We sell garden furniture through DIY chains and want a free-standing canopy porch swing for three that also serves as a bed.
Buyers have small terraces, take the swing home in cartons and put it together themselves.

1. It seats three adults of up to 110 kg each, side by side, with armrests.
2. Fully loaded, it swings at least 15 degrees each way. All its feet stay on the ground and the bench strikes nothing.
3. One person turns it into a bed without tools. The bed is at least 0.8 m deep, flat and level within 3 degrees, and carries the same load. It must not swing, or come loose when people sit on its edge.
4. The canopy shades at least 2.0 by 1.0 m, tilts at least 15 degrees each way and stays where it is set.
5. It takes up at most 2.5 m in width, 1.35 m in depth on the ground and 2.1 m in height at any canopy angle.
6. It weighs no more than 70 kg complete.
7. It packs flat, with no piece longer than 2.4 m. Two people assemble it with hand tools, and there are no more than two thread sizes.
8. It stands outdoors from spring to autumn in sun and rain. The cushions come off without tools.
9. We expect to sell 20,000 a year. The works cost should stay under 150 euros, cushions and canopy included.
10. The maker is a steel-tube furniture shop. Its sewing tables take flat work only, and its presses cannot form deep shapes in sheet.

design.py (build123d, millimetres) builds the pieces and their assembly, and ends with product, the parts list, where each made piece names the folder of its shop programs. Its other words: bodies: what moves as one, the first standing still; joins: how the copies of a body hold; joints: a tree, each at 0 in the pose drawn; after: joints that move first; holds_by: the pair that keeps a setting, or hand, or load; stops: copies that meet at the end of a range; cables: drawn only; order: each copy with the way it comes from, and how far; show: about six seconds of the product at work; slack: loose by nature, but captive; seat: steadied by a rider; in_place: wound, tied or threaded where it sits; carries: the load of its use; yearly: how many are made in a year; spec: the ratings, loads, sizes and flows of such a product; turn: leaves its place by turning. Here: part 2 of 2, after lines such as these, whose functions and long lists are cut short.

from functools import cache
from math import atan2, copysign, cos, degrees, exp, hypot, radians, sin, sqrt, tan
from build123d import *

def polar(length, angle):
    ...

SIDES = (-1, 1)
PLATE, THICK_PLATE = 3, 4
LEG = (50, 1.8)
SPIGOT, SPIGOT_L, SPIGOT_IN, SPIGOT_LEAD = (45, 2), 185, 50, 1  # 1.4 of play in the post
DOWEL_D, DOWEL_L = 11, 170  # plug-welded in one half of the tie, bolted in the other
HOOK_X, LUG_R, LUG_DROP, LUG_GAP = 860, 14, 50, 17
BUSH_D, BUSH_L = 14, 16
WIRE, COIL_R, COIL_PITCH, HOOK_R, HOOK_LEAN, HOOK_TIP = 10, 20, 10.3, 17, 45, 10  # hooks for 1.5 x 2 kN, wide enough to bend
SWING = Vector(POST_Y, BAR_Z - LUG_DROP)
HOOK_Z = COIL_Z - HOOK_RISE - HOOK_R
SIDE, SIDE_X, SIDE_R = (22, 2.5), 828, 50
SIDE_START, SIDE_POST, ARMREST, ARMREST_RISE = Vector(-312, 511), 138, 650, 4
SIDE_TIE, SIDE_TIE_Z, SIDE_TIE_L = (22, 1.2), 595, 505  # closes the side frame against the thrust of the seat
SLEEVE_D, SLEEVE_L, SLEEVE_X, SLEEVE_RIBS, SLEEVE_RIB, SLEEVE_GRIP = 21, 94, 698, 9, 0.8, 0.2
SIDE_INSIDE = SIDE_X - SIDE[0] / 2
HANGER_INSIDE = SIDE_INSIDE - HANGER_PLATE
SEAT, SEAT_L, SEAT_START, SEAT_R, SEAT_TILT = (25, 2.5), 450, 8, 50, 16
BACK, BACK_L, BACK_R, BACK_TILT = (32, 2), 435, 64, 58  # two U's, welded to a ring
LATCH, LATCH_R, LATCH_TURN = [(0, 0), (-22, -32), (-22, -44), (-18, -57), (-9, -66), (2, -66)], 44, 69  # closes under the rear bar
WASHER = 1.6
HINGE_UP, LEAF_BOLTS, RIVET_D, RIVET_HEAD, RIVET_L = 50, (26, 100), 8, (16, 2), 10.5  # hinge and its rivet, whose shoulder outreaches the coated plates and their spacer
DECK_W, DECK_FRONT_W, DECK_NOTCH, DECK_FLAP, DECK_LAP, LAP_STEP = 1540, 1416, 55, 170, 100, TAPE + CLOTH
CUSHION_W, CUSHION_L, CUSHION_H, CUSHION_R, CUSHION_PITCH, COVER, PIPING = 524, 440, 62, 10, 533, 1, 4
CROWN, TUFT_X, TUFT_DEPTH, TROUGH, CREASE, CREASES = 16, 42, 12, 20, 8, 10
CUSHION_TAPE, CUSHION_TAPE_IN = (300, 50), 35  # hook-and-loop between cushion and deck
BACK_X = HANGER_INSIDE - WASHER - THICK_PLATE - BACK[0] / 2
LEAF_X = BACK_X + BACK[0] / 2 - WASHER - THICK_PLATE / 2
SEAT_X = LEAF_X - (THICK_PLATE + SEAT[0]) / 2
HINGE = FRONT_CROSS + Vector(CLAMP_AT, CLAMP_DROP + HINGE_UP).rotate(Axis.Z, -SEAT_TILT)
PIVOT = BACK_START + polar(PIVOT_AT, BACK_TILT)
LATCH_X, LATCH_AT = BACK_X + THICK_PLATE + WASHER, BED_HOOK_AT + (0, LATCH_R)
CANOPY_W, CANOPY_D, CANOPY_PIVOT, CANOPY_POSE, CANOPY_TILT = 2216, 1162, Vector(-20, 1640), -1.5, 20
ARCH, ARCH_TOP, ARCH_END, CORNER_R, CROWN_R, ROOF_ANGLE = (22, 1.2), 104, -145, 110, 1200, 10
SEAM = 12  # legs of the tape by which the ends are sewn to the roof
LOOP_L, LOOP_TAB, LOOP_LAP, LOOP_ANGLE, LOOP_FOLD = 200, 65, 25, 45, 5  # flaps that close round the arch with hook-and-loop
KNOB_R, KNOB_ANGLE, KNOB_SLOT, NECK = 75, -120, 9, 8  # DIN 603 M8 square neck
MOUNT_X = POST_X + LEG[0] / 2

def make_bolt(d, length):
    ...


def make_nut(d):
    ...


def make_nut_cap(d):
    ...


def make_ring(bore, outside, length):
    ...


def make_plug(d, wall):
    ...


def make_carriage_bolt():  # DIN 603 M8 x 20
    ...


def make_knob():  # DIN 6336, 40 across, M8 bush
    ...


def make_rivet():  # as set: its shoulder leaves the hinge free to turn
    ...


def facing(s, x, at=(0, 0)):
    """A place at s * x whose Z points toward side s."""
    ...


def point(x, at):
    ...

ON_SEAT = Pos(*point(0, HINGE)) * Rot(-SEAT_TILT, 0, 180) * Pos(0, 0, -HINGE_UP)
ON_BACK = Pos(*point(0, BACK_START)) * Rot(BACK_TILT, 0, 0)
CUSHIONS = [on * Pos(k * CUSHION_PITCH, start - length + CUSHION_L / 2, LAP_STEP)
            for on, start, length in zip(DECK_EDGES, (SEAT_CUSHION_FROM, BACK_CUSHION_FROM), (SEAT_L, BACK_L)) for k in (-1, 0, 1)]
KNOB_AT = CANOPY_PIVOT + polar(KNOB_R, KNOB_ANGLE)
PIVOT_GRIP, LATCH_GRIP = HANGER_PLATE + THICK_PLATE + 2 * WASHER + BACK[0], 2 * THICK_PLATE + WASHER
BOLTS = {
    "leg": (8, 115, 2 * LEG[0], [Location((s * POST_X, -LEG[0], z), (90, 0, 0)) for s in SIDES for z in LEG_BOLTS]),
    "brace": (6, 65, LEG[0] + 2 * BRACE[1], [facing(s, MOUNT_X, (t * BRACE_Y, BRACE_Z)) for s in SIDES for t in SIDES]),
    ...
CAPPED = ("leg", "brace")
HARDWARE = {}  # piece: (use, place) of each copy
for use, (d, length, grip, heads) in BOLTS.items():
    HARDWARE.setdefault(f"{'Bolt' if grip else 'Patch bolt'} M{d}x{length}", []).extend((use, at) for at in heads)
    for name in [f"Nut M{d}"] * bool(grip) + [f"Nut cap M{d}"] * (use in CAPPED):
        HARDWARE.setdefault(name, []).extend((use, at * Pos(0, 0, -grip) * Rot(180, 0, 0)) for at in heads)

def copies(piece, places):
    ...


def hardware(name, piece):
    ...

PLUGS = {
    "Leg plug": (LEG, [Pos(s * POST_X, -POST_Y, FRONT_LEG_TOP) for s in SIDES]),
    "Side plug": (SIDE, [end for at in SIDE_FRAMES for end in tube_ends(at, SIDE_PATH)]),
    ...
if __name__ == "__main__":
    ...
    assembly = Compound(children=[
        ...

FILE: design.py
        *copies(make_carriage_bolt(), [facing(s, MOUNT_X + 2 * PLATE, KNOB_AT) * Rot(0, 0, s * KNOB_ANGLE) for s in SIDES]),  # Carriage bolt
        *copies(make_knob(), [facing(-s, WASHER - MOUNT_X, KNOB_AT) for s in SIDES]),  # Knob
        *copies(make_ring(8.4, 16, WASHER), [facing(s, x - WASHER, at) for x, at in ((MOUNT_X, KNOB_AT), (SIDE_INSIDE - PIVOT_GRIP + WASHER, PIVOT)) for s in SIDES]),  # Washer

        *copies(make_ring(8.4, 16, WASHER), [facing(s, HANGER_INSIDE - WASHER, PIVOT) for s in SIDES]),  # Pivot spacer
        *copies(make_ring(8.4, 16, WASHER), [facing(s, LEAF_X + THICK_PLATE / 2, HINGE) for s in SIDES]),  # Hinge spacer
        *copies(make_rivet(), [facing(-s, THICK_PLATE / 2 - LEAF_X, HINGE) for s in SIDES]),  # Hinge rivet
        *copies(make_ring(6.4, 12, WASHER), [ON_BACK * facing(s, BACK_X + THICK_PLATE / 2, LATCH_AT) for s in SIDES]),  # Latch washer
        *copies(make_ring(8.2, BUSH_D, BUSH_L), [facing(s, HOOK_X - BUSH_L / 2, SWING) for s in SIDES]),  # Hanger bush
        *copies(make_plug(*LEG), PLUGS["Leg plug"][1]),  # Leg plug
        *copies(make_plug(*SIDE), PLUGS["Side plug"][1]),  # Side plug
        *copies(make_plug(*SEAT), PLUGS["Seat plug"][1]),  # Seat plug
        *copies(make_plug(*SIDE_TIE), PLUGS["Tie plug"][1]),  # Tie plug
        *copies(make_plug(*ARCH), PLUGS["Arch plug"][1]),  # Arch plug
        *hardware("Bolt M8x115", make_bolt(8, 115)),  # Bolt M8x115
        *hardware("Bolt M8x60", make_bolt(8, 60)),  # Bolt M8x60
        *hardware("Bolt M8x40", make_bolt(8, 40)),  # Bolt M8x40
        *hardware("Bolt M8x20", make_bolt(8, 20)),  # Bolt M8x20
        *hardware("Bolt M6x65", make_bolt(6, 65)),  # Bolt M6x65
        *hardware("Bolt M6x40", make_bolt(6, 40)),  # Bolt M6x40
        *hardware("Bolt M6x35", make_bolt(6, 35)),  # Bolt M6x35
        *hardware("Bolt M6x30", make_bolt(6, 30)),  # Bolt M6x30
        *hardware("Bolt M6x25", make_bolt(6, 25)),  # Bolt M6x25
        *hardware("Bolt M6x20", make_bolt(6, 20)),  # Bolt M6x20
        *hardware("Patch bolt M8x40", make_bolt(8, 40)),  # Patch bolt M8x40
        *hardware("Patch bolt M8x20", make_bolt(8, 20)),  # Patch bolt M8x20
        *hardware("Nut M8", make_nut(8)),  # Nut M8
        *hardware("Nut M6", make_nut(6)),  # Nut M6
        *hardware("Nut cap M8", make_nut_cap(8)),  # Nut cap M8
        *hardware("Nut cap M6", make_nut_cap(6)),  # Nut cap M6
    ])


def named(piece, *numbers):
    return [f"{piece}-{n}" for n in numbers or (1, 2)]


def fastened(*uses):
    """Name and place of the bolts, nuts and caps of these uses, in the order in which they are fitted."""
    found = [(f"{name}-{n + 1}", at) for name, places in HARDWARE.items() for n, (use, at) in enumerate(places) if use in uses]
    return sorted(found, key=lambda copy: ("Nut" in copy[0]) + ("cap" in copy[0]))


def fasteners(*uses):
    return [name for name, _ in fastened(*uses)]


def put(names, way=None, travel=60):
    step = {"put": [names] if isinstance(names, str) else names}
    return {**step, "from": list(way), "travel": travel} if way else step


def fit(found, bolt=0):
    return [put(name, Plane(at).z_dir, 20 if "Nut" in name else bolt + 5) for name, at in found]


def bolt_up(use):
    return fit(fastened(use), BOLTS[use][1])


def plug(name, *numbers):
    return fit([(f"{name}-{n}", PLUGS[name][1][n - 1]) for n in numbers])


def group(name, *steps):
    return {"group": name, "steps": list(steps)}


def each_side(piece, outward=1, travel=60, first=1):
    return [put(f"{piece}-{first + n}", (s * outward, 0, 0), travel) for n, s in enumerate(SIDES)]


def made(material, finish, *names):
    return {name: {"folder": name.lower().replace(" ", "_"), "material": material, "finish": finish} for name in names}


def bought(name, material, finish, **more):
    return {"bought": name, "material": material, "finish": finish, **more}


def m8(male, start, end):
    return [{"male": male, "d": 8, "pitch": 1.25, "from": [0, 0, start], "to": [0, 0, end]}]


POWDER, TAN, DARK = "#3a3733 paint", "#a1957f fabric", "#35322e plastic"
ABOVE, BELOW, FRONT, BEHIND = (0, 0, 1), (0, 0, -1), (0, -1, 0), (0, 1, 0)
SEAT_UP, BACK_UP, SEAT_OUT, BACK_OUT = Plane(ON_SEAT).z_dir, Plane(ON_BACK).z_dir, Plane(ON_SEAT).y_dir, Plane(ON_BACK).y_dir
PAIR = list(zip((1, 2), SIDES))
LIFT, OPENING = 4, 180 - SEAT_TILT - BACK_TILT
SWING_USED, SWING_RANGE = 15, [-25, 25]  # the sitters move it and end its travel: it has no stop, and the bench passes over the rear bar
BED = {"recline": BACK_TILT, "lift": OPENING - 180}
SIDEWAYS = (1, 0, 0)


def cushion(n):
    return [f"Cushion {part}-{n}" for part in ("foam", "cover", "base")] + named("Piping", 2 * n - 1, 2 * n) + [f"Cushion tape-{n}"]


def cushion_steps(n):
    up = Plane(CUSHIONS[n - 1]).z_dir
    foam, cover, base, low, high, tape = cushion(n)
    return [group(f"cushion {n}", put(cover), put(high, up), put(low, -up), put(foam, -up, 100), put(base, -up), put(tape, -up)), put(f"@cushion {n}", up, 150)]


def deck_steps(deck, n, *more):
    return [group(deck, put(f"{deck}-1"), put(f"Deck tape-{n}", SIDEWAYS, DECK_W), *more), {"put": [f"@{deck}"], "in_place": "wound"}]

def tuft(n, s):
    """The thread that draws a cushion's face down to its base."""
    at, body = Plane(CUSHIONS[n - 1] * Pos(s * TUFT_X, 0, 0)), "seat" if n < 4 else "back"
    return {"d": 1.5, "finish": TAN, "through": [[body, at.origin + at.z_dir * z, at.z_dir] for z in (0, CUSHION_H - TUFT_DEPTH)]}


product = {
    "name": "Three-seat canopy swing that converts to a bed",
    "yearly": 20000,

    "pieces": {
        **made("mild steel S235", POWDER, "Top bar", "Post", "Gusset", "Hanger lug", "Canopy mount", "Front leg", "Rear leg", "Spigot", "Side brace", "End plate", "Tie half", "Tie dowel",
               "Front arm", "Rear arm", "Side tie", "Front cross member", "Rear cross member", "Seat clamp", "Bed latch", "Arch", "Quadrant", "Canopy rail"),
        **made("structural steel S355", POWDER, "Rear bar", "Side frame", "Hanger plate", "Seat frame", "Seat rail", "Middle rail", "Stretcher", "Hinge leaf",
               "Back frame", "Back rail", "Back stretcher", "Hinge plate", "Bed hook"),
        **made("spring steel", "zinc steel", "Spring hook"),
        **made("PA6", "black plastic", "Hanger saddle"),
        **made("TPU", DARK, "Foot"),
        **made("TPE", "#242220 plastic", "Ribbed sleeve"),
        **made("foam", "white foam", "Cushion foam"),
        **made("fabric", TAN, "Seat deck", "Back deck", "Cushion cover", "Cushion base", "Canopy top", "Canopy end", "Canopy loop"),
        **{name: {"bought": name.replace("Bolt", "ISO7380").replace("Nut", "ISO10511"), "finish": "zinc steel"} for name in HARDWARE if "cap" not in name},
        "Bolt M8x115": bought("button head furniture bolt M8 x 115, class 8.8", "zinc steel", "zinc steel", threads=m8(True, -115, -85)),
        **{f"Patch bolt M8x{n}": bought(f"button head screw M8 x {n}, class 10.9, with nylon locking patch", "zinc steel", "zinc steel", threads=m8(True, -n, 0)) for n in (20, 40)},
        **{f"Nut cap M{d}": bought(f"nut cap M{d}", "polyethylene", "black plastic") for d in (6, 8)},
        **{name: bought(f"tube end plug or cap, plug for tube dia. {d} x 1-2.5", "polyethylene", DARK) for name, ((d, _), _) in PLUGS.items()},
        "Piping": bought("covered piping cord 4 mm", "fabric", TAN),
        "Washer": {"bought": "ISO7089 M8"},
        "Pivot spacer": {"bought": "NYLON M8"},
        "Hinge spacer": {"bought": "NYLON M8"},
        "Latch washer": {"bought": "NYLON M6"},
        "Hinge rivet": bought(f"shoulder rivet {RIVET_D} x {RIVET_L}, flat head, steel", "zinc steel", "zinc steel", set=True),
        **{name: bought(f"sew-on hook-and-loop tape {wide} mm, both halves", "fabric", TAN) for name, wide in (("Deck tape", DECK_LAP), ("Cushion tape", CUSHION_TAPE[1]), ("Loop tape", LOOP_LAP))},
        "Deck seam": bought(f"polyester seam tape {SEAM} mm", "fabric", TAN),
        "Seam tape": bought("polyester seam tape 25 mm, folded", "fabric", TAN),
        "Warning label": bought("printed polyester label 120 x 40 mm, sew-on, warning against swinging hard", "fabric", "#e5b82e fabric"),
        "Hanger bush": bought(f"spacer sleeve 8.2 x {BUSH_D} x {BUSH_L}", "zinc steel", "zinc steel"),
        "Carriage bolt": bought("carriage bolt M8 x 20, DIN 603, class 4.6, zinc plated", "zinc steel", "zinc steel", threads=m8(True, -20, -5)),
        "Knob": bought("star knob 40, M8 threaded bush, DIN 6336", "pa6, glass-filled", "black plastic", grams=20, threads=m8(False, 0, 14)),
    },
    "bodies": {
        "stand": ["Top bar-1"],
        "hanger": [*[c for p in ("Spring hook", "Front arm", "Rear arm", "Side frame", "Side tie", "Tie plug", "Hanger plate", "Ribbed sleeve", "Pivot spacer") for c in named(p)],
                   *named("Side plug", 1, 2, 3, 4), *named("Hanger saddle", 1, 2, 3, 4), "Front cross member-1", "Rear cross member-1", *named("Washer", 3, 4),
                   *fasteners("arm", "front cross", "rear cross", "pivot")],
        "back": ["Back frame-1", "Back rail-1", "Back deck-1", "Deck tape-2", *[c for p in ("Back stretcher", "Hinge plate", "Bed hook", "Latch washer") for c in named(p)], *fasteners("latch"),
                 *cushion(4), *cushion(5), *cushion(6)],
        "seat": ["Seat frame-1", "Seat rail-1", "Middle rail-1", "Seat deck-1", "Deck tape-1", *named("Stretcher", 1, 2, 3, 4), *fasteners("hinge"),
                 *[c for p in ("Seat clamp", "Seat plug", "Deck seam", "Hinge leaf", "Hinge spacer", "Hinge rivet") for c in named(p)], *cushion(1), *cushion(2), *cushion(3)],
        **{f"latch {n}": [f"Bed latch-{n}"] for n in (1, 2)},
        "canopy": ["Canopy top-1", "Warning label-1", *[c for p in ("Arch", "Quadrant", "Canopy rail", "Canopy end", "Seam tape") for c in named(p)],
                   *[c for p in ("Canopy loop", "Loop tape", "Arch plug") for c in named(p, 1, 2, 3, 4)], *fasteners("rail")],
    },
    "joins": [  # welds are MIG, made in jigs before coating
        *[[f"{a}-{n}", f"{b}-{n}", "weld"] for n in (1, 2) for a, b in (("Gusset", "Post"), ("Canopy mount", "Post"), ("Spigot", "Rear leg"), ("Hanger plate", "Side frame"),
                                                                        ("Side tie", "Side frame"), ("Side tie", "Hanger plate"), ("Quadrant", "Arch"))],
        *[[c, f"{b}-1", "weld"] for a, b in (("Post", "Top bar"), ("Gusset", "Top bar"), ("End plate", "Rear bar"), ("Seat clamp", "Seat frame"), ("Hinge plate", "Back rail"),
                                             ("Bed hook", "Back frame"), ("Back stretcher", "Back frame"), ("Back stretcher", "Back rail")) for c in named(a)],
        *[[c, "Top bar-1", "weld"] for c in named("Hanger lug", 1, 2, 3, 4)],
        *[[f"Stretcher-{n}", b, "weld"] for n in (1, 2, 3, 4) for b in ("Middle rail-1", "Seat rail-1" if n < 3 else "Seat frame-1")],
        ["Seat rail-1", "Seat frame-1", "weld"], ["Middle rail-1", "Seat frame-1", "weld"], ["Back rail-1", "Back frame-1", "weld"], ["Tie dowel-1", "Tie half-2", "weld"],
        *[[f"Hinge rivet-{n}", f"Hinge leaf-{n}", "stake"] for n in (1, 2)],
        *[[f"Foot-{n + k}", f"{b}-{n}", "press"] for k, b in ((0, "Front leg"), (2, "Rear leg")) for n in (1, 2)],
        *[[f"{a}-{n}", b, "press"] for n in (1, 2) for a, b in (("Leg plug", f"Front leg-{n}"), ("Seat plug", "Seat frame-1"), ("Tie plug", f"Side tie-{n}"), ("Ribbed sleeve", "Front cross member-1"))],
        *[[f"{a}-{n}", f"{b}-{(n + 1) // 2}", "press"] for a, b in (("Side plug", "Side frame"), ("Arch plug", "Arch")) for n in (1, 2, 3, 4)],
        *[[cap, cap.replace(" cap", ""), "press"] for cap in fasteners(*CAPPED) if "cap" in cap],
        *[[f"{a}-{n}", f"Spring hook-{n}", "linked"] for a in ("Front arm", "Rear arm") for n in (1, 2)],
        *[[c, f"Cushion cover-{n}", "sew"] for n in range(1, 7) for c in cushion(n)[2:5]],
        # one half of a hook-and-loop tape is sewn to each of the two faces that it holds together
        *[[f"Cushion tape-{n}", c, "sew"] for n in range(1, 7) for c in (f"Cushion base-{n}", "Seat deck-1" if n < 4 else "Back deck-1")],
        *[[c, "Seat deck-1", "sew"] for c in ("Deck tape-1", *named("Deck seam"))], ["Deck tape-2", "Back deck-1", "sew"],
        *[[f"Loop tape-{n}", f"Canopy loop-{n}", "sew"] for n in (1, 2, 3, 4)],
        *[[f"Seam tape-{n}", f"Canopy end-{n}", "sew"] for n in (1, 2)],
        *[[c, "Canopy top-1", "sew"] for c in named("Seam tape") + named("Canopy loop", 1, 2, 3, 4) + ["Warning label-1"]],
    ],
    "joints": [
        {"name": "swing", "type": "hinge", "on": "stand", "moves": "hanger", "at": point(HOOK_X, SWING), "axis": [1, 0, 0], "range": SWING_RANGE, "slack": True, "holds_by": "load"},
        {"name": "recline", "type": "hinge", "on": "hanger", "moves": "back", "at": point(HANGER_INSIDE, PIVOT), "axis": [-1, 0, 0], "range": [0, BACK_TILT], "after": {"lift": LIFT}},
        {"name": "lift", "type": "hinge", "on": "back", "moves": "seat", "at": point(SEAT_X, HINGE), "axis": [-1, 0, 0], "range": [OPENING - 180, LIFT], "after": {"recline": BACK_TILT}, "holds_by": "hand"},
        *[{"name": f"latch {n}", "type": "hinge", "on": "back", "moves": f"latch {n}", "at": (ON_BACK * Pos(*point(s * LATCH_X, LATCH_AT))).position, "axis": [1, 0, 0],
           "range": [0, LATCH_TURN], "after": BED, "holds_by": [f"Bed latch-{n}", f"Latch washer-{n}"]} for n, s in PAIR],
        {"name": "tilt", "type": "hinge", "on": "stand", "moves": "canopy", "at": point(MOUNT_X, CANOPY_PIVOT), "axis": [1, 0, 0],
         "range": [-CANOPY_TILT - CANOPY_POSE, CANOPY_TILT - CANOPY_POSE], "holds_by": ["Quadrant-1", "Canopy mount-1"]},
    ],
    "stops": [
        {"joint": "recline", "at": 0, "between": ["Hinge plate-1", "Rear cross member-1"]},
        {"joint": "recline", "at": BACK_TILT, "between": ["Bed hook-1", "Rear bar-1"]},
        {"joint": "lift", "at": OPENING - 180, "between": ["Seat clamp-1", "Front cross member-1"]},
        *[{"joint": f"latch {n}", "at": at, "between": [f"Bed latch-{n}", other]} for n in (1, 2) for at, other in ((0, "Back frame-1"), (LATCH_TURN, "Rear bar-1"))],
        *[{"joint": "tilt", "at": s * CANOPY_TILT - CANOPY_POSE, "between": ["Quadrant-1", "Carriage bolt-1"]} for s in SIDES],
    ],
    "cables": [tuft(n, s) for n in range(1, 7) for s in SIDES],
    "order": [
        put("Top bar-1"), put(named("Post"), BELOW), put(named("Gusset"), BELOW), put(named("Hanger lug", 1, 2, 3, 4), BELOW), *each_side("Canopy mount"),
        *[step for n in (1, 2) for step in (
            group(f"rear leg {n}", put(f"Rear leg-{n}"), put(f"Spigot-{n}", ABOVE), put(f"Foot-{n + 2}", BELOW)), put(f"@rear leg {n}", BELOW, SPIGOT_L),
            group(f"front leg {n}", put(f"Front leg-{n}"), *plug("Leg plug", n), put(f"Foot-{n}", BELOW)), put(f"@front leg {n}", FRONT))],
        *bolt_up("leg"), *each_side("Side brace", -1), *bolt_up("brace"),
        group("rear bar", put("Rear bar-1"), *each_side("End plate")), put("@rear bar", BEHIND, 300), *bolt_up("rear bar"),
        group("tie", put("Tie half-2"), put("Tie dowel-1", (-1, 0, 0), DOWEL_L), put("Tie half-1", (-1, 0, 0), DOWEL_L), *bolt_up("dowel")), put("@tie", ABOVE), *bolt_up("tie"),
        group("seat", put("Seat frame-1"), put(named("Stretcher", 3, 4), -SEAT_OUT, SEAT_L), put("Middle rail-1", -SEAT_OUT, SEAT_L),
              put(named("Stretcher"), -SEAT_OUT, SEAT_L), put("Seat rail-1", -SEAT_OUT, SEAT_L), put(named("Seat clamp"), -SEAT_UP), *plug("Seat plug", 1, 2),
              *deck_steps("Seat deck", 1, put(named("Deck seam"), -SEAT_UP))),
        group("back", put("Back frame-1"), put(named("Back stretcher"), -BACK_OUT), put("Back rail-1", -BACK_OUT, BACK_L), *each_side("Hinge plate"), put(named("Bed hook"), -BACK_UP),
              *each_side("Hinge spacer", -1, 20), *each_side("Hinge leaf", -1, 10), *each_side("Hinge rivet", -1, 20),
              *each_side("Latch washer"), *each_side("Bed latch"), *bolt_up("latch"), *deck_steps("Back deck", 2)),
        *[group(f"side {n}", put(f"Side frame-{n}"), put(f"Hanger plate-{n}", (-s, 0, 0)), put(f"Side tie-{n}", BEHIND), *plug("Side plug", 2 * n - 1, 2 * n), *plug("Tie plug", n)) for n, s in PAIR],
        group("front cross", put("Front cross member-1"), *each_side("Ribbed sleeve", 1, 2 * SLEEVE_L)),
        group("bench", put("@back"), put("@seat", SEAT_OUT, 150), *bolt_up("hinge"),
              put("Rear cross member-1", -BACK_UP), put("@front cross", -SEAT_UP), *each_side("Pivot spacer"), *[put(f"@side {n}", (s, 0, 0)) for n, s in PAIR],
              *each_side("Washer", -1, 20, first=3), *bolt_up("pivot"), *bolt_up("front cross"), *bolt_up("rear cross")),
        *[step for n, s in PAIR for step in (
            group(f"hanger {n}", put(f"Rear arm-{n}"), put(f"Front arm-{n}", (s, 0, 0)),
                  {"put": [f"Spring hook-{n}"], "turn": {"at": [s * HOOK_X, SWING.X, HOOK_Z + HOOK_R], "axis": [0, -s, 0], "angle": 90}, "path": [[-s * (HOOK_TIP + 4.5), 0, 0], [0, 0, 80]]},
                  *each_side("Hanger saddle", first=2 * n - 1), put(f"Hanger bush-{n}", SIDEWAYS)),
            put(f"@hanger {n}", BELOW))],
        *bolt_up("hanger"), put("@bench", point(0, polar(-1, ARMREST_RISE)), 1200), *bolt_up("arm"),
        *[step for n, s in PAIR for step in (
            group(f"end frame {n}", put(f"Arch-{n}"), put(f"Quadrant-{n}", (-s, 0, 0)), put(f"Canopy rail-{n}", (s, 0, 0)), *plug("Arch plug", 2 * n - 1, 2 * n)), put(f"@end frame {n}", (s, 0, 0)))],
        *bolt_up("rail"), *bolt_up("canopy"), *each_side("Carriage bolt", 1, 22), *each_side("Washer", -1, 20), *each_side("Knob", -1, 20),
        group("cover", put("Canopy top-1"), put("Warning label-1", FRONT), *each_side("Seam tape"), *each_side("Canopy end"), put(named("Canopy loop", 1, 2, 3, 4), BELOW),
              *[put(named("Loop tape", 2 * n - 1, 2 * n), (-s, 0, 0)) for n, s in PAIR]),
        {"put": ["@cover"], "in_place": "tied"},
        *[step for n in (4, 5, 6, 1, 2, 3) for step in cushion_steps(n)],
    ],
    "show": [
        {"move": {"swing": -SWING_USED}, "seconds": 0.7}, {"move": {"swing": SWING_USED}, "seconds": 1.1}, {"move": {"swing": 0, "tilt": 14}, "seconds": 0.8}, {"move": {"lift": LIFT}, "seconds": 0.4},
        {"move": {"recline": BACK_TILT, "lift": OPENING - 180 + LIFT}, "seconds": 1.8}, {"move": {"lift": OPENING - 180}, "seconds": 0.4},
        {"move": {"latch 1": LATCH_TURN, "latch 2": LATCH_TURN}, "seconds": 0.6},
    ],
    "carries": [{"on": named("Cushion cover", 1, 2, 3), "newtons": 3560}],
    "spec": {"size": [CANOPY_W, 1219, 1756]},
}
